**Kick-off: battery-driven wooden push mill automaton**

Our online shop wants a small wooden automaton in kit form. A millstone turns, and a little figure bows and straightens as if it were doing the grinding. Buyers are parents and hobbyists, and the builder is ten or older. It is a cheap product, and we expect to sell 20,000 a year.

The kit goes by post and gets rough handling. Most returns on kits like this come from a broken piece or from joints that are too loose or too tight. Pieces should pack flat where they can, and must fit first time even though wood varies in thickness. The buyer has a screwdriver, pliers, a light hammer and white glue.

Targets for the built model:

- No larger than 145 x 85 x 135 mm, at any point of its movement.
- No more than 170 g with its cells.
- Runs on 3 V from cells sold in any supermarket, at about 0.45 W, for at least 8 hours on one set.
- The figure bows once per turn of the stone, at 60 to 120 turns a minute.
- The torso leans through at least 35 degrees, so that the movement reads from across a room.
- A child can stop the stone with a finger: no more than 5 N at its rim.
- It can be switched on and off, and its cells changed, without taking the model apart.

It stands on an ordinary table indoors, which may not be quite flat. It should look like bare wood, and the movement should be open to view, because seeing how it works is the point of the kit.

Processes, suppliers and the way the movement is made are open. Please come back with a layout, the load on the drive and an honest list of weak spots.

# The design

**What the movement asks of the drive**

The figure weighs little. Torso, head and arms come to less than 10 g, so I take 0.1 N. With the whole of it at the shoulder, 33 mm from the hip, and the torso leaning 58 degrees, the moment is 0.1 x 28 = 2.8 N mm. The shoulder is then 17.5 mm above the hip, so the hands push the link to the crank with 2.8 / 17.5 = 0.16 N, and a 13 mm crank needs about 2 N mm. Friction comes on top. The harder case is a child holding the figure while the motor pushes, so stall torque sizes the wood.

**Drive the stone, not the figure**

A motor at the hip could rock the figure and let it push the stone round. But a rocking input has no turning effect at the crank's two dead centres, and a light wooden stone has little momentum to carry it past. So the motor turns the stone, and the stone works the figure. The viewer sees the same thing.

The stone needs 60 to 120 rpm. I choose the common right-angle gear motor with a 48:1 ratio, which gives 100 rpm unloaded at 3 V, 12 N mm rated and 40 N mm at stall. At rated torque, and without the fuse described below, a straight motor line gives 100 x (1 - 12/40) = 70 rpm. An in-line gear motor standing upright loses: its motor alone is 27 mm long, and the base would have to grow to hold the gears as well.

**A base just deep enough for the gearbox**

The gear motor lies flat under the deck with its output upright. Gearbox and lower output end take 18.6 + 7.5 = 26.1 mm, so walls 30 mm high leave 3.9 mm over the table. Motor and cell holder lie in line: 69 mm and, with the cover, 34 mm, within 114 mm between the end walls. With the walls, this sets the deck's length at 125 mm. The holder is 58 mm long and lies across the base, which sets the width at 75 mm.

The mill stands on its own table, 62 mm across, on three legs 22.5 mm high. It overhangs the deck by 3 mm.

**A loose rod in place of ball joints**

The hands move on an arc in the upright plane, and the crank moves in a level circle. The link between them must swing, tip and roll. Two small ball joints would do it, but they cost money and hide the movement. Instead a flat rod, 55 mm between centres, has a 5.5 mm round eye on an upright peg of 3.5 x 2.5 mm. The peg's diagonal is 4.3 mm, so the eye has 1.2 mm of play. At the hands, a 4 mm hole runs on a 3 mm brass bush, which a collar clamps under the hand plate. The bush is 4 mm long and the rod 2.5 mm thick, so the rod can rock about 12 degrees each way.

This leaves one freedom that the motor doesn't set: the height of the eye on the peg. The figure's weight takes it up by laying the rod on the stone. With the peg farthest from the figure, the rod tips about 19 degrees over the stone's rim and the eye rides 14 mm up the peg. The peg stands 41 mm over the stone, which leaves about 25 mm before a knock can throw the eye off.

The torso then swings between about 13 and 58 degrees from upright.

**Keeping the stone off the table**

The stone is two 47 mm discs, 4 mm apart. A 2 mm steel shaft carries it. The shaft is cold-headed with a 4 mm shoulder, which stops the lower disc 0.8 mm above the table. A plain shaft would leave that gap to the builder's eye. The shaft runs free through a 5 mm hole in the table and stops on the floor of the motor's output bore. Its tip stands 4.2 mm above the stone, and the finished stone is pressed home on that tip.

The tipped rod has to pass over it. At the tightest point the rod slopes about 15 degrees, and 22.5 x tan 15° - 4.2 gives about 2 mm.

**Wood that fits first time**

All 24 wooden pieces are laser-cut plywood: 23 from 2.5 mm sheet and the stone's spacer from 4 mm. Solid wood would split along the grain at the rod's eye and at the small tabs. Routing would leave round corners in slots that take square tabs. Laser cutting needs no tooling and gives bare wood with brown edges.

Sheet thickness varies, so no joint's grip depends on it. Slots are 2.5 mm wide, which passes the thickest sheet of a lot sanded to +0 -0.1. The grip comes along the slot, which is 0.1 mm shorter than its tab is wide. Cut edge grips cut edge, and the laser's kerf is the only thing to hold. Tab corners are broken by 0.3 mm to find the slot.

**The figure**

The torso is a box of 45 x 20 x 15 mm: chest and back pressed on two sides, with a glued neck plate tying them at the top. Hip and shoulder are bought 2 mm toy axles in 2.3 mm holes, with push-on collars and 0.4 mm of end play between torso and limb. The hand plate sits at 45 degrees to the arms, which keeps the hand pin near upright. The head is a foam ball.

**Cells, switch and leads**

At 0.45 W and 3 V the motor draws 0.15 A. AAA cells of about 1 Ah would last under 7 hours. AA cells of about 2 Ah give 13, so two AA cells go in a stock holder, stuck under the figure's end with foam tape. A snap-on cover comes off by its thumb lip.

The slide switch sits in a window in the rear wall. Its knob ends level with the deck's edge, so it doesn't stand out past the base. Two leads pass a clip that keeps any pull off the motor's tags. No lead crosses a moving joint.

A child's finger on the stone is enough to stall the motor. Without a fuse a stall would draw about 0.7 A, or 2 W, from a motor rated at 0.45 W. So the red lead from cells to switch has a resettable fuse, which holds 0.2 A and trips above 0.4 A. It sits inside the rear wall on a pad of acrylic foam tape, which keeps its heat off the wood. The winding has 3 / 0.7 = 4.3 ohm, so a stall too weak to trip the fuse leaves the motor with at most 0.4 x 0.4 x 4.3 = 0.7 W.

The fuse costs speed. After a trip it can have 4.4 ohm, about as much as the winding. The figure needs 2 N mm, and its whole 0.1 N rubbing on the stone's rim would add about 0.4 x 0.1 x 23.5 = 1 N mm. Under these 3 N mm the bare motor turns at 100 x (1 - 3/40) = 93 rpm. At a running current of 0.15 A the winding takes 0.65 V of the 3 V, and the fuse another 0.66 V. That leaves 1.69 V instead of 2.35 V to turn the motor, so the speed falls to 93 x 1.69 / 2.35 = 67 rpm. At this load 60 rpm needs 1.51 + 0.65 + 0.66 = 2.8 V from the cells. From here to the bare motor's stall, 0.55 A more gives 37 N mm more. So at 3 V, 60 rpm is kept up to about 4 N mm, the motor's rated 12 N mm would leave only about 20 rpm, and the stall torque drops to about 16 N mm. The sums for the wood and the finger keep the bare motor's 40 N mm.

**Building and repairing it**

1. Screw the motor under the deck, then press on the walls with switch and fuse already fitted.
2. Fit the clip, holder, table legs and table.
3. Press the stone together on the bench. The peg's stepped tenon turns the upper disc to its place.
4. Press the stone into the motor, with the lower output end on a block.
5. Add legs, torso, rod and arms, then head, cells and cover.

The table covers the motor screws, so a new motor means pulling off stone and table.

**Check against the brief**

- **Size:** met. It is 128 x 75 mm, and 120 mm high with the figure at its most upright.
- **Mass:** met on estimate, at about 135 g with cells. Dense plywood could bring it to about 150 g.
- **3 V, 0.45 W:** 3 V is met. The 0.45 W is the motor's rating, and running current is to be tested.
- **8 hours:** 13 hours estimated, to be tested.
- **Speed:** met at 3 V by calculation, with 67 to 93 rpm and one bow a turn, as long as friction keeps the load under 4 N mm. Part-used cells run it slower, and so does the fuse; both are to be tested. Once the fuse has tripped, cells below about 2.8 V can take it under 60 rpm. That is 1.4 V a cell, which alkaline cells fall below early in the 8 hours, so the speed is then missed for most of a set's life. It needs a fuse of lower resistance or a faster gear ratio.
- **Lean:** met, about 45 degrees.
- **Finger force:** met. 40 N mm / 23.5 mm = 1.7 N at the rim.
- **Switching and changing cells:** met, without tools, though the rod may have to be dropped back on its peg after the cells are changed.
- **Uneven table:** to be tested. Arches leave feet only at the corners, but four feet can still rock. If they do, soft pads must go under them.
- **Post and fit:** the wood packs flat, and the thickest item is the gear motor, 22.4 mm on its side. Drop and fit trials are to be done.
- **Household tools:** to be tested with builders. The buyer has no soldering iron, so we solder the leads to motor, switch, fuse and cell holder before packing. No lead has to be threaded through a hole.
- **Look and open movement:** met. The plywood is left bare, and peg, rod and the figure's pivots stand in the open above the deck.
- **Cost:** not costed. Laser time, bought parts and packing have to be priced at 20,000 kits a year.

Weak spots:

- The mill runs only upright, since weight holds the rod down. Turned over for new cells, the eye can slip off the peg and must be dropped back on.
- The 2 mm over the shaft depends on the rod sliding freely. Very rough wood could make it catch and jam. If trials show this, the shaft's tip must be shortened.
- The peg sees 40 / 13 = 3.1 N at stall with the rod square to the crank. Near a dead centre a held figure loads it much harder, and it may break. This stays open: before release that load has to be worked out, and the peg made stronger or the drive given a part that slips first.
- The fuse takes time to warm up and trip, and below 0.4 A it may not trip at all. After a first trip a stall may draw only 3 / (4.3 + 4.4) = 0.34 A, which is 0.5 W in the motor. At currents up to 0.4 A a stalled motor can go on taking up to 0.7 W, which is over its rating, so motor heating is to be tested before release. The model also needs a motor that stands such a stall, or a cut-out that acts on a weaker one.
- The cell cover opens without a tool, so this isn't a toy for small children. A builder's little sister can still reach the cells. With AA cells and builders of ten or older, the trade asks for no screw, so the cover stays as it is.

design.py (build123d, millimetres) builds the pieces and their assembly, and ends with product, the parts list, where each made piece names the folder of its shop programs. Its other words: bodies: what moves as one, the first standing still; joins: how the copies of a body hold; joints: a tree, each at 0 in the pose drawn; holds_by: the pair that keeps a setting, or hand, or load; loops: pins that close a linkage; couples: gears, screws, belts and cables; cables: drawn only; order: each copy with the way it comes from, and how far; show: about six seconds of the product at work; along: threaded on before the wire is fixed; yearly: how many are made in a year; spec: the ratings, loads, sizes and flows of such a product; turn: leaves its place by turning; drives: what moves each axis; tools: tool points with their payload; unit: two parts of one bought reducer or screw. Part 1 of 2:

FILE: design.py
"""A plywood automaton. A gear motor turns the millstone, whose peg rocks the figure through a push rod."""

from math import acos, asin, atan2, cos, degrees, hypot, pi, radians, sin, tan

from build123d import *


# Plywood and fits
PLY = 2.5
SLOT_W = PLY  # passes the thickest sheet of the lot, which is sanded to +0 -0.1; no grip depends on it
TIGHT = 0.1  # every slot and notch is this much shorter than its tab is wide, so that cut edge grips cut edge
LEAD_IN = 0.3  # on tabs, shaft ends and collar bores
TAB, SHORT_TAB = 10, 5
FOOT_TAB = 8  # under the figure's legs
TAB_SINK = 0.5  # tabs end this far short of a face that the stone, the rod or the gearbox needs clear
WIRE_D = 2  # axles and mill shaft
GRIP_D, RUN_D = 1.9, 2.3  # holes that grip the wire, and holes in which it runs

# Base
DECK_L, DECK_W, DECK_R = 125, 75, 3
WALL_H, FOOT_R = 30, 1
DECK_TOP = WALL_H + PLY
LONG_WALL_Y, END_WALL_X = 33.75, 58.25
ARCH_H, ARCH_RUN, LONG_ARCH, END_ARCH = 10, 8.5, 85, 52
OUTPUT_HOLE, PIP_HOLE, SCREW_HOLE = 8, 4.5, 3.2

# Mill
MILL_X = -34.5
TABLE_D, TABLE_LEGS, TABLE_LEG_R = 62, 3, 21.5
TABLE_HOLE = 5  # round the mill shaft's shoulder; the gearbox carries the shaft, and this hole only steadies it under a knock
TABLE_LEG_H, TABLE_LEG_W, TABLE_LEG_WAIST, TABLE_LEG_FOOT = 22.5, 13, 7, 3.5
TABLE_Z = DECK_TOP + TABLE_LEG_H
STONE_D, STONE_GAP, FEED_D = 47, 4, 5
STONE_CLEAR = 0.8  # over the table, kept by the mill shaft's shoulder
SPACER_D = 20
PILOT_H = 1  # the hub stands this far into the feed hole and centres the upper stone
STONE_H = 2 * PLY + STONE_GAP
STONE_Z = TABLE_Z + PLY + STONE_CLEAR
STONE_TOP = STONE_Z + STONE_H
CRANK_R, PEG_W, PEG_H = 13, 3.5, 41
SHAFT_L = 42
SHOULDER_D, SHOULDER_H, SHOULDER_R = 4, 1.2, 0.3  # on the mill shaft, under the lower stone
KNURL_L = 6.5  # in the motor's output and in the stone

# Push rod
ROD_L, ROD_W, EYE_D, EYE_HOLE, EYE_BLEND = 55, 8, 13, 5.5, 5
ROD_HOLE = 4  # lets the rod rock on the wrist bush
BUSH_D, BUSH_BORE, BUSH_L = 3, 2.4, 4  # clamped between hand plate and collar; its length sets how far the rod rocks
ROD_SWING, ROD_ROLL = 15, 8  # each way on the hand pin

# Figure
HIP_X, HIP_H, LIMB_W = 51, 31, 10
TORSO_H, TORSO_W, TORSO_D, SPINE_L, NECK_TAB = 45, 20, 15, 33, 7
END_PLAY = 0.4  # between the torso and each limb
LIMB_Y = TORSO_W / 2 + END_PLAY + PLY / 2
ARM_L, HAND_AT, HAND_W = 26, 23, 9
HAND_ANGLE = 45  # to the arm
HEAD_D, HEAD_SEAT = 17, 1
AXLE_L = 40
PIN_D, PIN_L, PIN_PITCH, PIN_HEAD_D, PIN_HEAD_H = 2.2, 19, 0.8, 4, 1.6  # ISO 7049 ST2.2 with the blunt end F
PIN_PILOT = 1.8  # in hand plate and neck plate
COLLAR_D, COLLAR_H, COLLAR_R, COLLAR_DRAFT = 6, 3, 0.8, 2
COLLAR_TOP_R = COLLAR_D / 2 - COLLAR_H * tan(radians(COLLAR_DRAFT))
COLLAR_GAP = 0.1  # between a limb and its collar
COLLAR_Y = LIMB_Y + PLY / 2 + COLLAR_GAP
LEAN, ARM_DROP = 32, 39

# TT gear motor, 48:1, about its output axis and its middle plane
BOX_NOSE, BOX_L, BOX_W, BOX_H, BOX_R, BOX_WALL = 11.2, 37, 22.4, 18.6, 4, 1.2
GEAR_CENTRES = 11.25  # also the locating pip
PIP_D, PIP_H = 4, 0.8
FIXING_X, FIXING_PITCH, FIXING_D = 20.5, 17.5, 3.1
CASE_SCREW_X, CASE_SCREW_PITCH, CASE_SCREW_L, CASE_HEAD_D, CASE_HEAD_H = 23, 11, 12, 3.4, 1.4
LUG_W, LUG_T, LUG_HOLE = 5, 2.5, 2.8
SOCKET_END, SOCKET_H = 37, 17
CAN_X, CAN_L, CAN_D, CAN_FLATS, CAN_BOSS_D, CAN_BOSS_L = 25, 20, 20, 15, 6, 1.6  # size 130 motor
CAP_L, CAP_BOSS_D, CAP_BOSS_L = 5, 10, 2
CAP_END = CAN_X + CAN_L + CAP_L
ARMATURE_D, ARMATURE_L, AIR_GAP, CAN_END_T, MOTOR_SHAFT_L = 12, 14, 0.5, 1, 9.5
TAG_L, TAG_W, TAG_T, TAG_Y = 6, 2.4, 0.3, 7.5
STRAP_W, STRAP_T = 8, 0.8
OUTPUT_D, OUTPUT_FLATS, OUTPUT_L, OUTPUT_HUB_D, OUTPUT_BORE_L = 5.4, 3.7, 7.5, 7, 8
THRUST_D, THRUST_T = 9, 1  # the lower output end's flange, which runs on the case's floor
SPINDLE_L = 16
SHAFT_Z = WALL_H + OUTPUT_L - OUTPUT_BORE_L  # the mill shaft stops on the bore's floor
BEARING_PLAY = 0.1
MODULE = 0.5
MOTOR_TEETH, CROWN_TEETH, FIRST_STAGE, LAST_STAGES = 8, 24, (9, 36), (15, 30)  # 3 x 4 x 2 x 2
CROWN_Z, SECOND_Z, THIRD_Z, OUTPUT_Z, WHEEL_T = -3.7, -1, 3, 5.1, 1.5  # undersides of the wheels
BOX_ROOM = BOX_H / 2 - BOX_WALL
SCREW_D, SCREW_L, SCREW_HEAD_D, SCREW_HEAD_H, NUT_AF, NUT_H = 3, 25, 5.6, 2.4, 5.5, 2.4  # ISO 7045 and ISO 4032, M3
WASHER_BORE, WASHER_D, WASHER_T = 3.2, 7, 0.5  # DIN 137 M3, pressed flat, which keeps the nut tight as the wood settles

# Holder 58 x 32 x 16 for two IEC LR6 cells, with a snap-on cover, about the middle of its back
HOLDER_X, HOLDER_Y, HOLDER_L, HOLDER_W, HOLDER_H, HOLDER_WALL = 39, -2.5, 58, 32, 16, 1.2
TAPE_L, TAPE_W, TAPE_T = 50, 25, 1
CELL_D, CELL_L, CELL_PIP_D, CELL_PIP_H, CELL_EDGE, CELL_PITCH = 14.3, 50.3, 5.1, 1.2, 0.4, 15
CELL_Z = -HOLDER_WALL - CELL_D / 2
WELL_L = HOLDER_L - 2 * HOLDER_WALL
CONTACT_T, CONTACT_W, COIL_D, COIL_WIRE = 0.4, 8, 7, 0.6
CONTACT_Y = WELL_L / 2 - CONTACT_T
COIL_L = 2 * CONTACT_Y - CELL_L
RIB_T, RIB_H, LIP_L, LIP_W, LIP_Z = 0.4, 10, 16, 0.6, -11
COVER_T, HOOK_L, HOOK_H, BARB = 1, 10, 9, 0.4
BARB_IN, BARB_OUT = 0.8, 0.4  # the barb's ramps: one leads the cover on, the other lets the thumb pull it off
HOOK_PITCH, THUMB_W, THUMB_L = 36, 12, 2

# Miniature panel slide switch with M2 ears, about the middle of its face, which lies inside the rear wall
SWITCH_X, SWITCH_Z = -20, 20
SWITCH_L, SWITCH_W, SWITCH_H, SWITCH_TRAVEL, KNOB_W, KNOB_H = 15, 7.5, 7.5, 3.5, 4, 5
EAR_L, EAR_T, EAR_PITCH = 23, 1.2, 19
TERMINAL_W, TERMINAL_T, TERMINAL_L, TERMINAL_PITCH = 2, 0.5, 4, 5
WINDOW_PLAY = 0.5  # round the knob
EAR_SCREW_D, EAR_SCREW_L, EAR_SCREW_PITCH, EAR_HEAD_D, EAR_HEAD_H = 2, 5, 0.4, 4, 1.6  # ISO 7045, M2
EAR_SCREW_HOLE = 2.2

# Leads
LEAD_D, LEAD_HOLE, LEAD_BEND = 1.3, 1.6, 4.5  # 26 AWG
RED_LEAD_Z, BLACK_LEAD_Z = CELL_Z, CELL_Z + 3
CLIP_X, CLIP_Y, CLIP_W, CLIP_L, CLIP_T = 6, 19.5, 10, 5, 1  # takes a pull on the leads off the motor's tags

# Radial resettable fuse on a tape pad inside the rear wall, about the line of its legs
FUSE_X, FUSE_Z, FUSE_W, FUSE_L, FUSE_T = 13, 23, 7.4, 10.5, 3.1
FUSE_LEG_D, FUSE_PITCH, FUSE_NECK, FUSE_REACH = 0.5, 5.1, 2, 5
FUSE_TAPE_L, FUSE_TAPE_W = 9, 6

UP_FROM = (Align.CENTER, Align.MIN)
DOWN_FROM = (Align.CENTER, Align.MAX)
STANDING = (Align.CENTER, Align.CENTER, Align.MIN)
HANGING = (Align.CENTER, Align.CENTER, Align.MAX)


def tongue(length, width):
    """A strip along x whose ends are tabs, with their corners broken to find the slot."""
    with BuildSketch() as strip:
        Rectangle(length, width)
        chamfer(strip.vertices(), LEAD_IN)
    return strip.sketch


def slot(length, rotation=0):
    """Cuts the slot for a tab of that width."""
    Rectangle(length - TIGHT, SLOT_W, rotation=rotation, mode=Mode.SUBTRACT)


def arch(width):
    """Cuts the arch between a wall's feet."""
    Trapezoid(width, ARCH_H, degrees(atan2(ARCH_H, ARCH_RUN)), align=UP_FROM, mode=Mode.SUBTRACT)


def make_deck():
    with BuildPart() as deck:
        with BuildSketch():
            RectangleRounded(DECK_L, DECK_W, DECK_R)
            with GridLocations(0, 2 * LONG_WALL_Y, 1, 2):
                slot(TAB)
            with GridLocations(2 * END_WALL_X, 0, 2, 1):
                slot(TAB, rotation=90)
            with Locations((HIP_X, -LIMB_Y), (HIP_X, LIMB_Y)):
                slot(FOOT_TAB)
            with Locations((MILL_X, 0)):
                with PolarLocations(TABLE_LEG_R, TABLE_LEGS):
                    slot(SHORT_TAB)
                # The TT gear motor's face: output, locating pip and two fixing holes
                Circle(OUTPUT_HOLE / 2, mode=Mode.SUBTRACT)
                with Locations((GEAR_CENTRES, 0)):
                    Circle(PIP_HOLE / 2, mode=Mode.SUBTRACT)
                with Locations((FIXING_X, -FIXING_PITCH / 2), (FIXING_X, FIXING_PITCH / 2)):
                    Circle(SCREW_HOLE / 2, mode=Mode.SUBTRACT)
        extrude(amount=PLY)
    return deck.part


def make_long_wall():
    with BuildPart() as wall:
        with BuildSketch() as outline:
            Rectangle(DECK_L, WALL_H, align=UP_FROM)
            fillet(outline.vertices().group_by(Axis.Y)[0], FOOT_R)
            with Locations((0, WALL_H)):
                add(tongue(TAB, 2 * PLY))
            arch(LONG_ARCH)
            with Locations((-END_WALL_X, WALL_H / 2), (END_WALL_X, WALL_H / 2)):
                slot(TAB, rotation=90)
        extrude(amount=PLY)
    return wall.part


def make_switch_wall():
    """The rear long wall, with the switch's window and screw holes"""
    with BuildPart() as wall:
        add(make_long_wall())
        with BuildSketch():
            with Locations((SWITCH_X, SWITCH_Z)):
                RectangleRounded(KNOB_W + SWITCH_TRAVEL + 2 * WINDOW_PLAY, KNOB_W + 2 * WINDOW_PLAY, WINDOW_PLAY)
                with GridLocations(EAR_PITCH, 0, 2, 1):
                    Circle(EAR_SCREW_HOLE / 2)
        extrude(amount=PLY, mode=Mode.SUBTRACT)
    return wall.part


def make_end_wall():
    with BuildPart() as wall:
        with BuildSketch():
            Rectangle(2 * LONG_WALL_Y - PLY, WALL_H, align=UP_FROM)
            with Locations((0, WALL_H)):
                add(tongue(TAB, 2 * PLY))
            with Locations((0, WALL_H / 2)):
                add(tongue(2 * LONG_WALL_Y + PLY, TAB))
            arch(END_ARCH)
        extrude(amount=PLY)
    return wall.part


def make_table_leg():
    depth, half_chord = (TABLE_LEG_W - TABLE_LEG_WAIST) / 2, TABLE_LEG_H / 2 - TABLE_LEG_FOOT
    waist_r = (half_chord**2 + depth**2) / (2 * depth)
    with BuildPart() as leg:
        with BuildSketch():
            Rectangle(TABLE_LEG_W, TABLE_LEG_H)
            with GridLocations(TABLE_LEG_WAIST + 2 * waist_r, 0, 2, 1):
                Circle(waist_r, mode=Mode.SUBTRACT)
            add(tongue(SHORT_TAB, TABLE_LEG_H + 2 * (PLY - TAB_SINK)))
        extrude(amount=PLY)
    return leg.part


def make_table():
    with BuildPart() as table:
        with BuildSketch():
            Circle(TABLE_D / 2)
            Circle(TABLE_HOLE / 2, mode=Mode.SUBTRACT)
            with PolarLocations(TABLE_LEG_R, TABLE_LEGS):
                slot(SHORT_TAB)
        extrude(amount=PLY)
    return table.part


def stone_disc(hole, tenon):
    with BuildPart() as disc:
        with BuildSketch():
            Circle(STONE_D / 2)
            Circle(hole / 2, mode=Mode.SUBTRACT)
            with Locations((CRANK_R, 0)):
                slot(tenon, rotation=90)
        extrude(amount=PLY)
    return disc.part


def make_lower_stone():
    return stone_disc(GRIP_D, PEG_W)


def make_upper_stone():
    return stone_disc(FEED_D, SHORT_TAB)


def make_stone_spacer():
    with BuildPart() as spacer:
        with BuildSketch():
            Circle(SPACER_D / 2)
            Circle((FEED_D - TIGHT) / 2, mode=Mode.SUBTRACT)
        extrude(amount=STONE_GAP)
    return spacer.part


def make_crank_peg():
    ramp = (SHORT_TAB - PEG_W) / 2
    with BuildPart() as peg:
        with BuildSketch():
            with Locations((0, (PEG_H - PEG_W) / 2)):
                SlotOverall(PEG_H + PEG_W, PEG_W, rotation=90)
            # A stepped tenon: its shoulder stops on the lower stone, and its ramps lead the upper one on from above
            with Locations((0, -STONE_H / 2)):
                add(tongue(PEG_W, STONE_H - 2 * TAB_SINK))
            step = Rectangle(SHORT_TAB, STONE_H - PLY, align=DOWN_FROM, mode=Mode.PRIVATE)
            add(step.face().chamfer_2d(ramp, ramp, step.vertices().group_by(Axis.Y)[-1]))
        extrude(amount=PLY)
    return peg.part


def make_push_rod():
    with BuildPart() as rod:
        with BuildSketch() as outline:
            SlotOverall(ROD_L + ROD_W / 2, ROD_W, align=(Align.MIN, Align.CENTER))
            Circle(EYE_D / 2)
            fillet(outline.vertices().filter_by_position(Axis.X, 1, EYE_D / 2 - 1), EYE_BLEND)
            Circle(EYE_HOLE / 2, mode=Mode.SUBTRACT)
            with Locations((ROD_L, 0)):
                Circle(ROD_HOLE / 2, mode=Mode.SUBTRACT)
        extrude(amount=PLY)
    return rod.part


def make_figure_leg():
    with BuildPart() as leg:
        with BuildSketch():
            Rectangle(LIMB_W, HIP_H, align=DOWN_FROM)
            Circle(LIMB_W / 2)
            with Locations((0, -HIP_H)):
                add(tongue(FOOT_TAB, 2 * PLY))
            Circle(RUN_D / 2, mode=Mode.SUBTRACT)
        extrude(amount=PLY)
    return leg.part


def make_torso_side():
    with BuildPart() as side:
        with BuildSketch():
            Rectangle(TORSO_D - 2 * PLY, TORSO_H)
            add(tongue(TORSO_D, TAB))
            with GridLocations(0, SPINE_L, 1, 2):
                Circle(RUN_D / 2, mode=Mode.SUBTRACT)
        extrude(amount=PLY)
    return side.part


def make_torso_plate():
    """Chest or back."""
    with BuildPart() as plate:
        with BuildSketch():
            Rectangle(TORSO_W, TORSO_H)
            with GridLocations(TORSO_W - PLY, 0, 2, 1):
                Rectangle(PLY, TAB - TIGHT, mode=Mode.SUBTRACT)
            with Locations((0, TORSO_H / 2)):
                Rectangle(NECK_TAB - TIGHT, PLY, align=DOWN_FROM, mode=Mode.SUBTRACT)
        extrude(amount=PLY)
    return plate.part


def make_neck_plate():
    with BuildPart() as plate:
        with BuildSketch():
            Rectangle(TORSO_D - 2 * PLY, TORSO_W - 2 * PLY)
            add(tongue(TORSO_D, NECK_TAB))
            Circle(PIN_PILOT / 2, mode=Mode.SUBTRACT)
        extrude(amount=PLY)
    return plate.part


def make_arm():
    with BuildPart() as arm:
        with BuildSketch():
            with Locations((-ARM_L / 2, 0)):
                SlotCenterToCenter(ARM_L, LIMB_W)
            Circle(RUN_D / 2, mode=Mode.SUBTRACT)
            with Locations((-HAND_AT, 0)):
                slot(SHORT_TAB, rotation=-HAND_ANGLE)
        extrude(amount=PLY)
    return arm.part


def make_hand_plate():
    with BuildPart() as plate:
        with BuildSketch():
            Rectangle(HAND_W, 2 * LIMB_Y - PLY)
            add(tongue(SHORT_TAB, 2 * LIMB_Y + PLY))
            Circle(PIN_PILOT / 2, mode=Mode.SUBTRACT)
        extrude(amount=PLY)
    return plate.part


def make_mill_shaft():
    with BuildPart() as shaft:
        Cylinder(WIRE_D / 2, SHAFT_L, align=STANDING)
        chamfer(shaft.edges().filter_by(GeomType.CIRCLE), LEAD_IN)
        with Locations((0, 0, STONE_Z - SHAFT_Z)):
            Cylinder(SHOULDER_D / 2, SHOULDER_H, align=HANGING)
        fillet(shaft.edges().filter_by(GeomType.CIRCLE).group_by(SortBy.RADIUS)[-1], SHOULDER_R)
    return shaft.part


# Bought: axles, screws, sleeves and the foam ball

def pan_screw(diameter, length, head_d, head_h):
    with BuildPart() as screw:
        Cylinder(head_d / 2, head_h, align=STANDING)
        fillet(screw.edges().sort_by(Axis.Z)[-1], head_h / 2)
        Cylinder(diameter / 2, length, align=HANGING)
        chamfer(screw.edges().sort_by(Axis.Z)[0], LEAD_IN)
        with BuildSketch(Plane.XY.offset(head_h)):
            Rectangle(diameter, diameter / 4)
            Rectangle(diameter / 4, diameter)
        extrude(amount=-head_h / 2, mode=Mode.SUBTRACT)
    return screw.part


def make_headed_pin():
    return pan_screw(PIN_D, PIN_L, PIN_HEAD_D, PIN_HEAD_H)


def make_switch_screw():
    return pan_screw(EAR_SCREW_D, EAR_SCREW_L, EAR_HEAD_D, EAR_HEAD_H)


def make_motor_screw():
    return pan_screw(SCREW_D, SCREW_L, SCREW_HEAD_D, SCREW_HEAD_H)


def make_axle():
    with BuildPart() as axle:
        Cylinder(WIRE_D / 2, AXLE_L, align=STANDING)
        chamfer(axle.edges().filter_by(GeomType.CIRCLE), LEAD_IN)
    return axle.part


def make_collar():
    with BuildPart() as collar:
        with BuildSketch(Plane.XZ) as section:
            Polygon((GRIP_D / 2, 0), (COLLAR_D / 2, 0), (COLLAR_TOP_R, COLLAR_H), (GRIP_D / 2, COLLAR_H), align=None)
            fillet(section.vertices().sort_by(Axis.X)[-2], COLLAR_R)
            chamfer(section.vertices().group_by(Axis.X)[0], LEAD_IN)
        revolve(axis=Axis.Z)
    return collar.part


def make_stone_hub():
    with BuildPart() as hub:
        Cylinder(FEED_D / 2, STONE_GAP + PILOT_H, align=STANDING)
        Hole(GRIP_D / 2)
        chamfer(hub.edges().filter_by(GeomType.CIRCLE), LEAD_IN)
    return hub.part


def make_wrist_bush():
    with BuildPart() as bush:
        Cylinder(BUSH_D / 2, BUSH_L, align=HANGING)
        Hole(BUSH_BORE / 2)
    return bush.part


def make_head():
    """The ball as fitted: pierced by the neck pin, and pressed flat on the neck collar."""
    with BuildPart() as head:
        Sphere(HEAD_D / 2)
        seat = Plane.XY.offset(HEAD_SEAT - HEAD_D / 2)
        split(bisect_by=seat)
        with Locations(seat):
            Cylinder(PIN_D / 2, PIN_L - PLY - COLLAR_H + LEAD_IN, align=STANDING, mode=Mode.SUBTRACT)
    return head.part


# Bought: the gear motor

def toothed(teeth):
    """A small moulded gear's outline, with one tooth on +x."""
    pitch_r = MODULE * teeth / 2
    flank = [(pitch_r - 1.25 * MODULE, 0.5 * MODULE), (pitch_r, 0.6 * MODULE), (pitch_r + 0.8 * MODULE, 0.2 * MODULE)]
    tooth = [(r, -half / r) for r, half in flank] + [(r, half / r) for r, half in reversed(flank)]
    with BuildSketch() as outline:
        Polygon(*[(r * cos(a + 2 * pi * k / teeth), r * sin(a + 2 * pi * k / teeth)) for k in range(teeth) for r, a in tooth], align=None)
    return outline.sketch


def flatted(diameter, flats):
    """A circle with two flats across y."""
    with BuildSketch() as section:
        Circle(diameter / 2)
        Rectangle(diameter + 1, flats, mode=Mode.INTERSECT)
    return section.sketch


def gearbox_half():
    with BuildPart() as half:
        with BuildSketch() as plan:
            with Locations((BOX_L / 2 - BOX_NOSE, 0)):
                Rectangle(BOX_L, BOX_W)
            fillet(plan.vertices().group_by(Axis.X)[0], BOX_R)
        extrude(amount=BOX_H / 2)
        extrude(Plane.YZ.offset(CAN_X) * flatted(BOX_W, SOCKET_H), SOCKET_END - CAN_X)
        split(bisect_by=Plane.XY)
        # Gear room, with a post left round each fixing hole
        with BuildSketch():
            with Locations(((FIXING_X + BOX_WALL - BOX_NOSE) / 2, 0)):
                RectangleRounded(FIXING_X + BOX_NOSE - BOX_WALL, BOX_W - 2 * BOX_WALL, BOX_R - BOX_WALL)
            with Locations((FIXING_X, -FIXING_PITCH / 2), (FIXING_X, FIXING_PITCH / 2)):
                Circle(FIXING_D / 2 + BOX_WALL, mode=Mode.SUBTRACT)
        extrude(amount=BOX_ROOM, mode=Mode.SUBTRACT)
        # Motor seat
        extrude(Plane.YZ.offset(CAN_X) * flatted(CAN_D, CAN_FLATS), CAN_L, mode=Mode.SUBTRACT)
        with Locations(Plane.YZ.offset(FIXING_X)):
            Cylinder(CAN_BOSS_D / 2, CAN_X - FIXING_X, align=STANDING, mode=Mode.SUBTRACT)
        # Output bearing, gear pin seat, fixing holes and case screw holes
        Hole((OUTPUT_HUB_D + BEARING_PLAY) / 2)
        with Locations((GEAR_CENTRES, 0, 0)):
            Cylinder(WIRE_D / 2, BOX_ROOM + BOX_WALL / 2, align=STANDING, mode=Mode.SUBTRACT)
        with Locations((FIXING_X, -FIXING_PITCH / 2, 0), (FIXING_X, FIXING_PITCH / 2, 0)):
            Hole(FIXING_D / 2)
        with Locations((CASE_SCREW_X, -CASE_SCREW_PITCH / 2, 0), (CASE_SCREW_X, CASE_SCREW_PITCH / 2, 0)):
            Hole(WIRE_D / 2)
    return half.part


def make_gearbox_cover():
    with BuildPart() as cover:
        add(gearbox_half())
        with Locations((GEAR_CENTRES, 0, BOX_H / 2)):
            Cylinder(PIP_D / 2, PIP_H, align=STANDING)
        with Locations((CASE_SCREW_X, -CASE_SCREW_PITCH / 2, BOX_H / 2), (CASE_SCREW_X, CASE_SCREW_PITCH / 2, BOX_H / 2)):
            Cylinder(CASE_HEAD_D / 2, 2 * CASE_HEAD_H, align=HANGING, mode=Mode.SUBTRACT)
    return cover.part


def make_gearbox_case():
    with BuildPart() as case:
        add(gearbox_half(), rotation=(180, 0, 0))
        with Locations((-BOX_NOSE - LUG_W / 2, 0, 0)):
            Box(LUG_W, LUG_W, LUG_T, align=HANGING)
            Hole(LUG_HOLE / 2)
    return case.part


def make_case_screw():
    with BuildPart() as screw:
        Cylinder(WIRE_D / 2, CASE_SCREW_L, align=HANGING)
        Cylinder(CASE_HEAD_D / 2, CASE_HEAD_H, align=STANDING)
    return screw.part


def make_gear_pin():
    with BuildPart() as pin:
        Cylinder(WIRE_D / 2, 2 * BOX_ROOM + BOX_WALL)
    return pin.part


def make_crown_gear():
    pitch_r, web = MODULE * CROWN_TEETH / 2, 2 * MODULE
    with BuildPart() as gear:
        with Locations((0, 0, CROWN_Z)):
            Cylinder(pitch_r + web, web, align=STANDING)
            Cylinder(WIRE_D, BOX_ROOM + CROWN_Z - BEARING_PLAY, align=HANGING)
        with BuildSketch(Plane.XY.offset(CROWN_Z + web)):
            with PolarLocations(pitch_r, CROWN_TEETH, start_angle=180 / CROWN_TEETH):
                Rectangle(2 * MODULE, 1.1 * MODULE)
        extrude(amount=2.1 * MODULE, taper=10)
        extrude(Plane.XY.offset(CROWN_Z) * toothed(FIRST_STAGE[0]), THIRD_Z - BEARING_PLAY - CROWN_Z)
        Hole((WIRE_D + BEARING_PLAY) / 2)
    return gear.part


def compound_gear(wheel, pinion, bottom, top):
    with BuildPart() as gear:
        extrude(Plane.XY.offset(bottom) * toothed(wheel), WHEEL_T)
        extrude(Plane.XY.offset(bottom) * toothed(pinion), top - bottom)
        Hole((WIRE_D + BEARING_PLAY) / 2)
    return gear.part


def make_second_gear():
    return compound_gear(FIRST_STAGE[1], LAST_STAGES[0], SECOND_Z, OUTPUT_Z - BEARING_PLAY)


def make_third_gear():
    return compound_gear(LAST_STAGES[1], LAST_STAGES[0], THIRD_Z, BOX_ROOM - BEARING_PLAY)


def output_stub(hub_from):
    """A flatted end, bored for a 2 mm shaft, on the hub that runs in the case."""
    with BuildPart() as stub:
        with Locations((0, 0, BOX_H / 2)):
            Cylinder(OUTPUT_D / 2, OUTPUT_L, align=STANDING)
            chamfer(stub.edges().sort_by(Axis.Z)[-1], 2 * LEAD_IN)
            Box(2 * OUTPUT_D, OUTPUT_FLATS, OUTPUT_L, align=STANDING, mode=Mode.INTERSECT)
            Cylinder(OUTPUT_HUB_D / 2, BOX_H / 2 - hub_from, align=HANGING)
        with Locations((0, 0, BOX_H / 2 + OUTPUT_L)):
            CounterSinkHole(GRIP_D / 2, GRIP_D / 2 + LEAD_IN, OUTPUT_BORE_L, counter_sink_angle=90)
    return stub.part


def make_output_gear():
    """The last gear with the upper end, which takes the mill shaft. It goes on the spindle after the second gear."""
    with BuildPart() as output:
        add(output_stub(OUTPUT_Z))
        extrude(Plane.XY.offset(OUTPUT_Z) * toothed(LAST_STAGES[1]), BOX_ROOM - BEARING_PLAY - OUTPUT_Z)
        Cylinder(WIRE_D / 2, SPINDLE_L, mode=Mode.SUBTRACT)
    return output.part


def make_output_end():
    """The lower end, whose flange takes the stone's weight."""
    with BuildPart() as end:
        add(output_stub(BEARING_PLAY - SECOND_Z), rotation=(180, 0, 0))
        with Locations((0, 0, -BOX_ROOM)):
            Cylinder(THRUST_D / 2, THRUST_T, align=STANDING)
        Cylinder(WIRE_D / 2, SPINDLE_L, mode=Mode.SUBTRACT)
    return end.part


def make_output_spindle():
    with BuildPart() as spindle:
        Cylinder(WIRE_D / 2, SPINDLE_L)
    return spindle.part


def make_motor_can():
    with BuildPart() as can:
        extrude(Plane.YZ.offset(CAN_X) * flatted(CAN_D, CAN_FLATS), CAN_L)
        with Locations(Plane.YZ.offset(CAN_X)):
            Cylinder(CAN_BOSS_D / 2, CAN_BOSS_L, align=HANGING)
            Hole((WIRE_D + BEARING_PLAY) / 2)
        with Locations(Plane.YZ.offset(CAN_X + CAN_L)):
            Cylinder(ARMATURE_D / 2 + AIR_GAP, CAN_L - CAN_END_T, align=HANGING, mode=Mode.SUBTRACT)  # between the magnets
    return can.part


def make_motor_cap():
    with BuildPart() as cap:
        extrude(Plane.YZ.offset(CAN_X + CAN_L) * flatted(CAN_D, CAN_FLATS), CAP_L)
        with Locations(Plane.YZ.offset(CAP_END)):
            Cylinder(CAP_BOSS_D / 2, CAP_BOSS_L, align=STANDING)
            Hole((WIRE_D + BEARING_PLAY) / 2)
    return cap.part


def make_motor_rotor():
    front = CAN_X - MOTOR_SHAFT_L
    with BuildPart() as rotor:
        with Locations(Plane.YZ.offset(front)):
            Cylinder(WIRE_D / 2, CAP_END + CAP_BOSS_L - BEARING_PLAY - front, align=STANDING)
        with Locations(Plane.YZ.offset(CAN_X + CAN_L / 2)):
            Cylinder(ARMATURE_D / 2, ARMATURE_L)
            Cylinder(WIRE_D, CAN_L - 2 * (CAN_END_T + BEARING_PLAY))
        extrude(Plane.YZ.offset(front) * toothed(MOTOR_TEETH), MODULE * MOTOR_TEETH)
    return rotor.part


def make_motor_tag():
    with BuildPart() as tag:
        with BuildSketch():
            SlotOverall(TAG_L, TAG_W, rotation=90)
        extrude(amount=-TAG_T)
    return tag.part


def make_motor_strap():
    start, end = SOCKET_END - STRAP_W, CAP_END + CAP_BOSS_L
    with BuildPart() as strap:
        with BuildSketch(Plane.XZ) as bow:
            with Locations((start, 0)):
                Rectangle(end - start + STRAP_T, SOCKET_H + 2 * STRAP_T, align=(Align.MIN, Align.CENTER))
                Rectangle(end - start, SOCKET_H, align=(Align.MIN, Align.CENTER), mode=Mode.SUBTRACT)
            fillet(bow.vertices().group_by(Axis.X)[-1], 2 * STRAP_T)
        extrude(amount=STRAP_W / 2, both=True)
    return strap.part


def make_nut():
    with BuildPart() as nut:
        with BuildSketch():
            RegularPolygon(NUT_AF / 2, 6, major_radius=False)
            Circle(SCREW_D / 2, mode=Mode.SUBTRACT)
        extrude(amount=NUT_H)
    return nut.part


def make_wave_washer():
    with BuildPart() as washer:
        with BuildSketch():
            Circle(WASHER_D / 2)
            Circle(WASHER_BORE / 2, mode=Mode.SUBTRACT)
        extrude(amount=WASHER_T)
    return washer.part


# Bought: the cells and their holder, which opens downward

def make_foam_tape():
    with BuildPart() as tape:
        Box(TAPE_W, TAPE_L, TAPE_T, align=HANGING)
    return tape.part


def make_lead_clip():
    """A pad with a sprung finger, under which the two leads are pinched side by side."""
    with BuildPart() as clip:
        with BuildSketch(Plane.YZ):
            with Locations((0, -CLIP_T - LEAD_D / 2)):
                RectangleRounded(2 * (LEAD_HOLE + CLIP_T), LEAD_D + 2 * CLIP_T, CLIP_T)
                Rectangle(2 * LEAD_HOLE, LEAD_D, mode=Mode.SUBTRACT)
                Rectangle(CLIP_W, LEAD_D / 2, align=(Align.MIN, Align.MIN), mode=Mode.SUBTRACT)
        extrude(amount=CLIP_L / 2, both=True)
        Box(CLIP_W, CLIP_W, CLIP_T, align=HANGING)
    return clip.part


def contact_plate(x, side, width=CONTACT_W, mode=Mode.ADD):
    """Adds a contact, or cuts its pocket, in the front (-1) or the rear (1) wall of the well."""
    with Locations((x, side * (CONTACT_Y + CONTACT_T / 2), CELL_Z)):
        Box(width, CONTACT_T, CONTACT_W, mode=mode)


def make_cell_holder():
    inside = HOLDER_W - 2 * HOLDER_WALL
    with BuildPart() as holder:
        with BuildSketch():
            RectangleRounded(HOLDER_W, HOLDER_L, HOLDER_WALL)
        extrude(amount=-HOLDER_H)
        with Locations((0, 0, -HOLDER_WALL)):
            Box(inside, 2 * CONTACT_Y, HOLDER_H, align=HANGING, mode=Mode.SUBTRACT)
        # Pockets in the end walls hold the contacts
        contact_plate(0, -1, CELL_PITCH + CONTACT_W, Mode.SUBTRACT)
        for side in (-1, 1):
            contact_plate(side * CELL_PITCH / 2, 1, mode=Mode.SUBTRACT)
        # A rib between the cells, and a lip on each wall that they snap past
        Box(RIB_T, WELL_L - 2 * COIL_L, RIB_H, align=HANGING)
        with BuildSketch(Plane.XZ):
            with Locations((-inside / 2, LIP_Z), (inside / 2, LIP_Z)):
                Ellipse(LIP_W, 2 * LIP_W)
        extrude(amount=LIP_L / 2, both=True)
        # Notches for the cover's barbs
        with Locations((0, 0, HOOK_H - HOLDER_H - BARB_IN - BARB_OUT)):
            with GridLocations(HOLDER_W, HOOK_PITCH, 2, 2):
                Box(2 * BARB, HOOK_L + 2 * BEARING_PLAY, BARB_IN + BARB_OUT + BEARING_PLAY, align=STANDING, mode=Mode.SUBTRACT)
        # The leads pass the end wall in their insulation, so that no bare metal lies outside
        with Locations(Plane.XZ.offset(-HOLDER_L / 2)):
            with Locations((-CELL_PITCH / 2, RED_LEAD_Z), (CELL_PITCH / 2, BLACK_LEAD_Z)):
                Cylinder(LEAD_HOLE / 2, HOLDER_WALL, align=STANDING, mode=Mode.SUBTRACT)
    return holder.part


def make_cell_cover():
    """A plate with four barbed hooks and a lip for the thumb."""
    side, tip = HOLDER_W / 2, HOOK_H - HOLDER_H
    with BuildPart() as cover:
        with BuildSketch(Plane.XY.offset(-HOLDER_H)):
            RectangleRounded(HOLDER_W + 2 * COVER_T, HOLDER_L, HOLDER_WALL)
            with Locations((0, HOLDER_L / 2)):
                RectangleRounded(THUMB_W, 2 * THUMB_L, COVER_T)
        extrude(amount=-COVER_T)
        with BuildSketch(Plane.XZ.offset(-HOOK_PITCH / 2), Plane.XZ.offset(HOOK_PITCH / 2)):
            Polygon((side, -HOLDER_H), (side + COVER_T, -HOLDER_H), (side + COVER_T, tip), (side, tip), (side - BARB, tip - BARB_IN), (side, tip - BARB_IN - BARB_OUT), align=None)
            mirror(about=Plane.YZ)
        extrude(amount=HOOK_L / 2, both=True)
    return cover.part


def coil(x, side):
    with Locations(Plane((x, side * CONTACT_Y, CELL_Z), z_dir=(0, -side, 0))):
        Cylinder(COIL_D / 2, COIL_L, align=STANDING)
        Cylinder(COIL_D / 2 - COIL_WIRE, COIL_L, align=STANDING, mode=Mode.SUBTRACT)


def make_bridge_contact():
    with BuildPart() as contact:
        contact_plate(0, -1, CELL_PITCH + CONTACT_W)
        coil(-CELL_PITCH / 2, -1)
    return contact.part


def make_plus_contact():
    with BuildPart() as contact:
        contact_plate(-CELL_PITCH / 2, 1)
    return contact.part


def make_minus_contact():
    with BuildPart() as contact:
        contact_plate(CELL_PITCH / 2, 1)
        coil(CELL_PITCH / 2, 1)
    return contact.part


def make_cell():
    with BuildPart() as cell:
        Cylinder(CELL_D / 2, CELL_L - CELL_PIP_H, align=STANDING)
        fillet(cell.edges().filter_by(GeomType.CIRCLE), CELL_EDGE)
        Cylinder(CELL_PIP_D / 2, CELL_L, align=STANDING)
    return cell.part


# Bought: the switch

def make_slide_switch():
    with BuildPart() as switch:
        with BuildSketch():
            RectangleRounded(EAR_L, SWITCH_W, EAR_T)
            with GridLocations(EAR_PITCH, 0, 2, 1):
                Circle(EAR_SCREW_D / 2, mode=Mode.SUBTRACT)
        extrude(amount=-EAR_T)
        Box(SWITCH_L, SWITCH_W, SWITCH_H, align=HANGING)
        Box(KNOB_W + SWITCH_TRAVEL, KNOB_W + BEARING_PLAY, SWITCH_H / 2, align=HANGING, mode=Mode.SUBTRACT)
        with Locations((0, 0, -SWITCH_H)):
            with GridLocations(TERMINAL_PITCH, 0, 2, 1):
                Box(TERMINAL_T, TERMINAL_W, TERMINAL_L, align=HANGING)
    return switch.part


def make_switch_knob():
    with BuildPart() as knob:
        with Locations((-SWITCH_TRAVEL / 2, 0, -SWITCH_H / 2)):
            Box(KNOB_W, KNOB_W, KNOB_H + SWITCH_H / 2, align=STANDING)
        chamfer(knob.edges().group_by(Axis.Z)[-1], LEAD_IN)
    return knob.part


# Bought: the fuse

def make_fuse():
    """The fuse as fitted: hanging flat, with its legs bent apart and trimmed to take a lead at each end."""
    with BuildPart() as fuse:
        with BuildSketch():
            with Locations((0, -FUSE_NECK)):
                RectangleRounded(FUSE_W, FUSE_L, FUSE_T / 2, align=DOWN_FROM)
        extrude(amount=FUSE_T)
        with BuildSketch(Plane.XY.offset((FUSE_T - FUSE_LEG_D) / 2)):
            Rectangle(2 * FUSE_REACH, FUSE_LEG_D)
            Rectangle(FUSE_PITCH, FUSE_LEG_D, mode=Mode.SUBTRACT)
            with Locations((-FUSE_PITCH / 2, FUSE_LEG_D / 2), (FUSE_PITCH / 2, FUSE_LEG_D / 2)):
                Rectangle(FUSE_LEG_D, FUSE_NECK + 2 * FUSE_LEG_D, align=DOWN_FROM)
        extrude(amount=FUSE_LEG_D)
    return fuse.part


def make_fuse_tape():
    with BuildPart() as tape:
        with Locations((0, -FUSE_NECK - FUSE_L / 2, 0)):
            Box(FUSE_TAPE_W, FUSE_TAPE_L, TAPE_T, align=HANGING)
    return tape.part


# A plate lies flat, stands along x or stands across it, each about its middle plane
FLAT = Pos(0, 0, -PLY / 2)
UPRIGHT = Rot(90, 0, 0) * FLAT
ACROSS = Rot(0, 0, 90) * UPRIGHT
SIDES = (-1, 1)

# The figure, from the hip to the wrist, where the rod hangs on the hand pin
HIP = Pos(HIP_X, 0, DECK_TOP + HIP_H)
TORSO = HIP * Rot(0, -LEAN, 0) * Pos(0, 0, SPINE_L / 2)
NECK = TORSO * Pos(0, 0, TORSO_H / 2)
SHOULDER = Pos((TORSO * Pos(0, 0, SPINE_L / 2)).position)
ARMS = SHOULDER * Rot(0, -ARM_DROP, 0)
HAND = ARMS * Pos(-HAND_AT, 0, 0) * Rot(0, HAND_ANGLE, 0)
SPINE_WAY, BACK_WAY, PIN_WAY = Plane(TORSO).z_dir, Plane(TORSO).x_dir, Plane(HAND).z_dir

# The rod rocks each way from the hand plate's plane until it lies between that plate's edge and the collar's rounded end
ROCK_SPAN, ROCK_GAP = HAND_W / 2 + COLLAR_TOP_R - COLLAR_R, BUSH_L + COLLAR_R
WRIST_ROCK = atan2(ROCK_GAP, ROCK_SPAN) - asin((PLY + COLLAR_R) / hypot(ROCK_SPAN, ROCK_GAP))
WRIST = HAND * Pos(0, 0, -PLY / 2 - HAND_W / 2 * tan(WRIST_ROCK) - PLY / 2 / cos(WRIST_ROCK))

ROD_SLOPE = asin((WRIST.position.Z - PLY / 2 - STONE_TOP) / (ROD_L + EYE_D / 2))
ROD_REACH, EYE_Z = ROD_L * cos(ROD_SLOPE), WRIST.position.Z - ROD_L * sin(ROD_SLOPE)
WRIST_SPAN = WRIST.position.X - MILL_X
CRANK_ANGLE = degrees(acos((CRANK_R**2 + WRIST_SPAN**2 - ROD_REACH**2) / (2 * CRANK_R * WRIST_SPAN)))
STONE = Pos(MILL_X, 0, 0) * Rot(0, 0, CRANK_ANGLE)
EYE = (STONE * Pos(CRANK_R, 0, EYE_Z)).position
ROD_WAY = (WRIST.position - EYE).normalized()
ROD = Location(Plane(EYE, x_dir=ROD_WAY, z_dir=ROD_WAY.cross(Vector(0, 1, 0))))
ROD_TIP, ROD_YAW = -degrees(atan2(ROD_WAY.Z, ROD_WAY.X)), -degrees(asin(ROD_WAY.Y))
WRIST_SAG = HAND_ANGLE + degrees(WRIST_ROCK) - ARM_DROP - ROD_TIP  # the play that the figure's weight takes up when it is let go


def at_rest(mill):
    """Where the figure's weight brings shoulder and wrist with the stone turned so far.

    The wrist has taken up its play, and the rod lies on the stone: on its eye while the peg is near, else across the rim.
    Tipped over the rim, the eye rides up to 14 mm up the peg and the rod passes 2 mm over the mill shaft."""
    crank = radians(CRANK_ANGLE + mill)
    eye_x, reach = MILL_X + CRANK_R * cos(crank), ROD_L * cos(asin(CRANK_R * sin(crank) / ROD_L))
    low, high = -pi / 6, pi / 6
    while high - low > 1e-6:
        tip = (low + high) / 2
        eye_z = STONE_TOP + PLY / 2 / cos(tip) + max((MILL_X + STONE_D / 2 - eye_x) * tan(tip), -EYE_D / 2 * sin(tip))
        lift = degrees(tip) - ROD_TIP - WRIST_SAG
        arm = (Rot(0, lift, 0) * Pos(WRIST.position - SHOULDER.position)).position
        spine = Vector(eye_x + reach * cos(tip), 0, eye_z - reach * sin(tip)) - arm - HIP.position
        low, high = (tip, high) if spine.length > SPINE_L else (low, tip)
    hip = LEAN + degrees(atan2(spine.X, spine.Z))
    return {"mill": mill, "shoulder": round(lift - hip, 2), "wrist.lean": -WRIST_SAG, "wrist.tilt": 0}

MOTOR = Pos(MILL_X, 0, WALL_H - BOX_H / 2)
GEAR_PIN = MOTOR * Pos(GEAR_CENTRES, 0, 0)
TAGS = [MOTOR * Pos(CAP_END - CAP_L / 2, side * TAG_Y, -CAN_FLATS / 2) for side in SIDES]
FIXINGS = [Pos(MILL_X + FIXING_X, side * FIXING_PITCH / 2, 0) for side in SIDES]
HOLDER = Pos(HOLDER_X, HOLDER_Y, WALL_H - TAPE_T)
SWITCH = Pos(SWITCH_X, LONG_WALL_Y - PLY / 2, SWITCH_Z) * Rot(-90, 0, 0)
CLIP = Pos(CLIP_X, CLIP_Y, WALL_H)
FUSE = Pos(FUSE_X, LONG_WALL_Y - PLY / 2 - TAPE_T, FUSE_Z) * Rot(90, 0, 0)

if __name__ == "__main__":
    end_wall, table_leg, figure_leg = make_end_wall(), make_table_leg(), make_figure_leg()
    torso_side, torso_plate, arm = make_torso_side(), make_torso_plate(), make_arm()
    axle, headed_pin, collar = make_axle(), make_headed_pin(), make_collar()
    motor_screw, wave_washer, nut = make_motor_screw(), make_wave_washer(), make_nut()
    case_screw, motor_tag, cell, switch_screw = make_case_screw(), make_motor_tag(), make_cell(), make_switch_screw()
    assembly = Compound(children=[
        Pos(0, 0, WALL_H) * make_deck(),  # Deck-1
        Pos(0, -LONG_WALL_Y, 0) * UPRIGHT * make_long_wall(),  # Long wall-1
        Pos(0, LONG_WALL_Y, 0) * UPRIGHT * make_switch_wall(),  # Switch wall-1
        *[Pos(side * END_WALL_X, 0, 0) * ACROSS * end_wall for side in SIDES],  # End wall
        *[Pos(MILL_X, 0, TABLE_Z - TABLE_LEG_H / 2) * place * UPRIGHT * table_leg for place in PolarLocations(TABLE_LEG_R, TABLE_LEGS)],  # Table leg
        Pos(MILL_X, 0, TABLE_Z) * make_table(),  # Table-1
        STONE * Pos(0, 0, SHAFT_Z) * make_mill_shaft(),  # Mill shaft-1
        STONE * Pos(0, 0, STONE_Z) * make_lower_stone(),  # Lower stone-1
        STONE * Pos(0, 0, STONE_Z + PLY) * make_stone_hub(),  # Stone hub-1
        STONE * Pos(0, 0, STONE_Z + PLY) * make_stone_spacer(),  # Stone spacer-1
        STONE * Pos(0, 0, STONE_TOP - PLY) * make_upper_stone(),  # Upper stone-1
        STONE * Pos(CRANK_R, 0, STONE_TOP) * ACROSS * make_crank_peg(),  # Crank peg-1
        ROD * FLAT * make_push_rod(),  # Push rod-1
        *[HIP * Pos(0, side * LIMB_Y, 0) * UPRIGHT * figure_leg for side in SIDES],  # Figure leg
        *[TORSO * Pos(0, side * (TORSO_W - PLY) / 2, 0) * UPRIGHT * torso_side for side in SIDES],  # Torso side
        *[TORSO * Pos(side * (TORSO_D - PLY) / 2, 0, 0) * ACROSS * torso_plate for side in SIDES],  # Torso plate
        NECK * Pos(0, 0, -PLY) * make_neck_plate(),  # Neck plate-1
        NECK * Pos(0, 0, COLLAR_H + HEAD_D / 2 - HEAD_SEAT) * make_head(),  # Head-1
        *[ARMS * Pos(0, side * LIMB_Y, 0) * UPRIGHT * arm for side in SIDES],  # Arm
        HAND * FLAT * make_hand_plate(),  # Hand plate-1
        HAND * Pos(0, 0, PLY / 2) * headed_pin,  # Headed pin-1
        NECK * Pos(0, 0, -PLY) * Rot(180, 0, 0) * headed_pin,  # Headed pin-2
        *[pivot * Rot(90, 0, 0) * Pos(0, 0, -AXLE_L / 2) * axle for pivot in (HIP, SHOULDER)],  # Axle
        *[pivot * Rot(-90 * side, 0, 0) * Pos(0, 0, COLLAR_Y) * collar for pivot in (HIP, SHOULDER) for side in SIDES],  # Collar
        NECK * collar,  # Collar-5
        HAND * Pos(0, 0, -PLY / 2 - BUSH_L - COLLAR_H) * collar,  # Collar-6
        HAND * Pos(0, 0, -PLY / 2) * make_wrist_bush(),  # Wrist bush-1
        MOTOR * make_gearbox_cover(),  # Gearbox cover-1
        MOTOR * make_gearbox_case(),  # Gearbox case-1
        *[MOTOR * Pos(CASE_SCREW_X, side * CASE_SCREW_PITCH / 2, BOX_H / 2 - 2 * CASE_HEAD_H) * case_screw for side in SIDES],  # Gearbox screw
        GEAR_PIN * make_gear_pin(),  # Gear pin-1
        GEAR_PIN * make_crown_gear(),  # Crown gear-1
        MOTOR * Rot(0, 0, 180) * make_second_gear(),  # Second gear-1
        GEAR_PIN * make_third_gear(),  # Third gear-1
        MOTOR * make_output_gear(),  # Output gear-1
        MOTOR * make_output_spindle(),  # Output spindle-1
        MOTOR * make_output_end(),  # Output end-1
        MOTOR * make_motor_can(),  # Motor can-1
        MOTOR * make_motor_cap(),  # Motor cap-1
        MOTOR * make_motor_rotor(),  # Motor rotor-1
        *[place * motor_tag for place in TAGS],  # Motor tag
        MOTOR * make_motor_strap(),  # Motor strap-1
        *[place * Pos(0, 0, DECK_TOP) * motor_screw for place in FIXINGS],  # Motor screw
        *[place * Pos(0, 0, WALL_H - BOX_H - WASHER_T) * wave_washer for place in FIXINGS],  # Wave washer
        *[place * Pos(0, 0, WALL_H - BOX_H - WASHER_T - NUT_H) * nut for place in FIXINGS],  # Nut
        CLIP * make_lead_clip(),  # Lead clip-1
        HOLDER * Pos(0, 0, TAPE_T) * make_foam_tape(),  # Foam tape-1
        HOLDER * make_cell_holder(),  # Cell holder-1
        HOLDER * make_bridge_contact(),  # Bridge contact-1
        HOLDER * make_plus_contact(),  # Plus contact-1
        HOLDER * make_minus_contact(),  # Minus contact-1
        HOLDER * make_cell_cover(),  # Cell cover-1
        HOLDER * Pos(-CELL_PITCH / 2, COIL_L - CONTACT_Y, CELL_Z) * Rot(-90, 0, 0) * cell,  # Cell-1
        HOLDER * Pos(CELL_PITCH / 2, CONTACT_Y - COIL_L, CELL_Z) * Rot(90, 0, 0) * cell,  # Cell-2
        SWITCH * make_slide_switch(),  # Slide switch-1
        SWITCH * make_switch_knob(),  # Switch knob-1
        *[SWITCH * Pos(side * EAR_PITCH / 2, 0, PLY) * switch_screw for side in SIDES],  # Switch screw
        FUSE * make_fuse_tape(),  # Fuse tape-1
        FUSE * make_fuse(),  # Fuse-1
    ])

PLYWOOD_PIECES = ["Deck", "Long wall", "Switch wall", "End wall", "Table leg", "Table", "Lower stone", "Stone spacer", "Upper stone", "Crank peg", "Push rod",
                  "Figure leg", "Torso side", "Torso plate", "Neck plate", "Arm", "Hand plate"]
BASSWOOD = "#f8efd4 plywood"  # bare, as it comes off the laser
GEAR_MOTOR = "TT gearbox motor 48:1, DC 3 V 0.45 W"
GEAR_MOTOR_PIECES = {  # material, finish, grams
    "Gearbox cover": ("ABS", "yellow plastic", 3.8), "Gearbox case": ("ABS", "yellow plastic", 3.8),
    "Gearbox screw": ("steel", "zinc steel", 0.3), "Gear pin": ("steel", "steel", 0.4),
    "Crown gear": ("acetal (POM)", "white plastic", 0.4), "Second gear": ("acetal (POM)", "white plastic", 0.7),
    "Third gear": ("acetal (POM)", "white plastic", 0.5), "Output gear": ("acetal (POM)", "white plastic", 0.8),
    "Output spindle": ("steel", "steel", 0.4), "Output end": ("acetal (POM)", "white plastic", 0.6),
    "Motor can": ("steel", "zinc steel", 10), "Motor cap": ("PA6", "white plastic", 1.2), "Motor rotor": ("steel", "copper", 6),
    "Motor tag": ("brass", "brass", 0.03), "Motor strap": ("PVC", "clear", 0.6),
}
CELL_HOLDER = "battery holder 2 x AA 3 V with leads, 58 x 32 x 16"
HOLDER_PIECES = {
    "Cell holder": ("ABS", "black plastic", 7), "Bridge contact": ("steel", "nickel", 0.8), "Plus contact": ("steel", "nickel", 0.2),
    "Minus contact": ("steel", "nickel", 0.5),
}
PANEL_SWITCH = "miniature panel slide switch SPST 1 A 30 V DC"
X_WAY, Y_WAY, Z_WAY = Vector(1, 0, 0), Vector(0, 1, 0), Vector(0, 0, 1)
KNOB = (SWITCH * Pos(-SWITCH_TRAVEL / 2, 0, 0)).position
PLUS_END, MINUS_END = ((HOLDER * Pos(side * CELL_PITCH / 2, WELL_L / 2, z)).position for side, z in zip(SIDES, (RED_LEAD_Z, BLACK_LEAD_Z)))
SWITCH_IN = (SWITCH * Pos((TERMINAL_PITCH + TERMINAL_T) / 2, 0, -SWITCH_H - TERMINAL_L / 2)).position
SWITCH_OUT = (SWITCH * Pos(-TERMINAL_PITCH / 2, 0, -SWITCH_H - TERMINAL_L)).position
FUSE_OUT, FUSE_IN = ((FUSE * Pos(side * FUSE_REACH, 0, FUSE_T / 2)).position for side in SIDES)
MINUS_TAG, PLUS_TAG = (tag.position + Vector(0, side * (TAG_L - TAG_W) / 2, -TAG_T - LEAD_D / 2) for tag, side in zip(TAGS, SIDES))
RED_CLIP, BLACK_CLIP = ((CLIP * Pos(0, side * LEAD_HOLE / 2, -CLIP_T - LEAD_D / 2)).position for side in SIDES)
CLIP_END = X_WAY * CLIP_L / 2
LEAD_LANE = (MILL_X + CAP_END + CAP_BOSS_L + HOLDER_X - HOLDER_W / 2) / 2  # between motor and holder


def made(name, material, finish):
    return {name: {"folder": name.lower().replace(" ", "_"), "material": material, "finish": finish}}


def bought(name, material, finish, grams):
    return {"bought": name, "material": material, "finish": finish, "grams": grams}


def unit(name, pieces):
    return {piece: bought(name, *entry) for piece, entry in pieces.items()}


def pressed(copy, *others):
    return [[copy, other, "press"] for other in others]


def hinge(name, on, moves, place, axis):
    return {"name": name, "type": "hinge", "on": on, "moves": moves, "at": place.position, "axis": axis}


def put(copies, way, travel):
    return {"put": copies, "from": way, "travel": travel}


def lead(colour, *points):
    return {"d": LEAD_D, "finish": f"{colour} plastic", "through": [["frame", point, way] for point, way in points]}


def bends(x, y, z):
    """A step along a lead, counted in bend radii."""
    return Vector(x, y, z) * LEAD_BEND


product = {
    "name": "Automaton",
    "yearly": 20000,
    "pieces": {
        **{name: entry for piece in PLYWOOD_PIECES for name, entry in made(piece, "plywood", BASSWOOD).items()},
        **made("Mill shaft", "cold-heading steel C10C", "nickel"),
        **unit(GEAR_MOTOR, GEAR_MOTOR_PIECES),
        **unit(CELL_HOLDER, HOLDER_PIECES),
        "Cell cover": bought("snap-on cover for the 2 x AA battery holder", "PP", "black plastic", 2),
        "Slide switch": {**bought(PANEL_SWITCH, "steel", "nickel", 2), "threads": [
            {"male": False, "d": EAR_SCREW_D, "pitch": EAR_SCREW_PITCH, "from": [side * EAR_PITCH / 2, 0, 0], "to": [side * EAR_PITCH / 2, 0, -EAR_T]} for side in SIDES]},
        "Switch knob": bought(PANEL_SWITCH, "acetal (POM)", "black plastic", 0.2),
        "Axle": bought("toy axle 2 x 40, nickel-plated", "steel", "nickel", 1),
        "Collar": bought("push-on axle sleeve 6 x 3 for a 2 mm shaft", "HDPE", "#ff8c1e plastic", 0.07),
        "Stone hub": bought("push-on axle sleeve 5 x 5 for a 2 mm shaft", "HDPE", "#ff8c1e plastic", 0.08),
        "Wrist bush": bought("plain spacer tube 3 x 4 for M2", "brass", "brass", 0.09),
        "Head": bought("expanded polystyrene craft ball 17", "foam", "white plastic", 0.1),
        "Headed pin": {**bought("pan-head tapping screw ISO 7049 ST2.2 x 19 F", "steel", "nickel", 0.55), "threads": [
            {"male": True, "d": PIN_D, "pitch": -PIN_PITCH, "from": [0, 0, 0], "to": [0, 0, -PIN_L]}]},
        "Switch screw": {"bought": "ISO7045 M2x5"},
        "Motor screw": {"bought": "ISO7045 M3x25"},
        "Wave washer": {"bought": "DIN137 M3"},
        "Nut": {"bought": "ISO4032 M3"},
        "Cell": {"bought": "CELL AA", "grams": 23},
        "Foam tape": {"bought": "double-sided foam tape pad 50 x 25 x 1", "material": "foam", "finish": "white plastic", "grams": 0.2},
        "Lead clip": {"bought": "self-adhesive cable clip 10 x 10", "material": "PA6", "finish": "white plastic", "grams": 0.2},
        "Fuse": bought("radial resettable fuse 0.2 A hold 0.4 A trip", "epoxy", "yellow plastic", 0.4),  # its coating, which the tape holds
        "Fuse tape": bought("double-sided acrylic foam tape pad 9 x 6 x 1", "foam", "white plastic", 0.1),
    },
    # Both axles float in all their holes; the hip's is counted with the frame and the shoulder's with the arms
    "bodies": {
        "frame": ["Deck-1"],
        "stone": ["Output gear-1", "Output spindle-1", "Output end-1", "Mill shaft-1", "Lower stone-1", "Stone hub-1", "Stone spacer-1", "Upper stone-1", "Crank peg-1"],
        "rod": ["Push rod-1"],
        "torso": ["Torso side-1", "Torso side-2", "Torso plate-1", "Torso plate-2", "Neck plate-1", "Headed pin-2", "Collar-5", "Head-1"],
        "arms": ["Arm-1", "Arm-2", "Hand plate-1", "Headed pin-1", "Wrist bush-1", "Collar-6", "Axle-2", "Collar-3", "Collar-4"],
        "third gear": ["Third gear-1"],
        "second gear": ["Second gear-1"],
        "crown gear": ["Crown gear-1"],
        "rotor": ["Motor rotor-1"],
        "knob": ["Switch knob-1"],
    },
    "joins": [
        *pressed("Deck-1", "Long wall-1", "Switch wall-1", "End wall-1", "End wall-2", "Table leg-1", "Table leg-2", "Table leg-3", "Figure leg-1", "Figure leg-2"),
        *pressed("End wall-1", "Long wall-1", "Switch wall-1"),
        *pressed("End wall-2", "Long wall-1", "Switch wall-1"),
        *pressed("Table-1", "Table leg-1", "Table leg-2", "Table leg-3"),
        *pressed("Mill shaft-1", "Output gear-1", "Lower stone-1", "Stone hub-1"),
        *pressed("Stone hub-1", "Stone spacer-1"),
        *pressed("Crank peg-1", "Lower stone-1", "Upper stone-1"),
        *pressed("Torso plate-1", "Torso side-1", "Torso side-2"),
        *pressed("Torso plate-2", "Torso side-1", "Torso side-2"),
        *pressed("Hand plate-1", "Arm-1", "Arm-2"),
        *pressed("Axle-1", "Collar-1", "Collar-2"),
        *pressed("Axle-2", "Collar-3", "Collar-4"),
        # A drop of white glue locks the neck plate in its open notches, which ties chest to back, and the head on its pin
        ["Neck plate-1", "Torso plate-1", "glue"],
        ["Neck plate-1", "Torso plate-2", "glue"],
        ["Head-1", "Headed pin-2", "glue"],
        # Tape and clip are self-adhesive
        ["Foam tape-1", "Deck-1", "glue"],
        ["Foam tape-1", "Cell holder-1", "glue"],
        ["Lead clip-1", "Deck-1", "glue"],
        ["Fuse tape-1", "Switch wall-1", "glue"],
        ["Fuse tape-1", "Fuse-1", "glue"],
        ["Cell-1", "Cell holder-1", "snap"],
        ["Cell-2", "Cell holder-1", "snap"],
        ["Cell cover-1", "Cell holder-1", "snap"],
    ],
    "joints": [
        hinge("mill", "frame", "stone", MOTOR, Z_WAY),
        # Hip and shoulder swing freely and have no stops: the rod ends their travel
        {**hinge("hip", "frame", "torso", HIP, Y_WAY), "range": [-27, 32]},
        {**hinge("shoulder", "torso", "arms", SHOULDER, Y_WAY), "range": [-42, 30], "holds_by": "load"},
        {"name": "wrist", "type": "ball", "on": "arms", "moves": "rod", "at": WRIST.position, "axis": Plane(ROD).z_dir,
         "range": {"turn": [ROD_YAW - ROD_SWING, ROD_YAW + ROD_SWING], "lean": [-WRIST_SAG, 0], "tilt": [-ROD_ROLL, 0]}},
        hinge("third gear", "frame", "third gear", GEAR_PIN * Pos(0, 0, THIRD_Z), Z_WAY),
        hinge("second gear", "frame", "second gear", MOTOR, Z_WAY),
        hinge("crown gear", "frame", "crown gear", GEAR_PIN, Z_WAY),
        hinge("rotor", "frame", "rotor", MOTOR * Pos(CAN_X, 0, 0), X_WAY),
        # The switch's detent lies inside the bought unit
        {"name": "switch", "type": "slide", "on": "frame", "moves": "knob", "at": KNOB, "axis": X_WAY, "range": [0, SWITCH_TRAVEL], "holds_by": ["Switch knob-1", "Slide switch-1"]},
    ],
    # The eye turns, tips and slides freely along the whole peg, which is open at the top; weight keeps the rod on the stone
    "loops": [{"between": ["stone", "rod"], "at": EYE, "axis": Y_WAY, "type": "slot", "along": Z_WAY}],
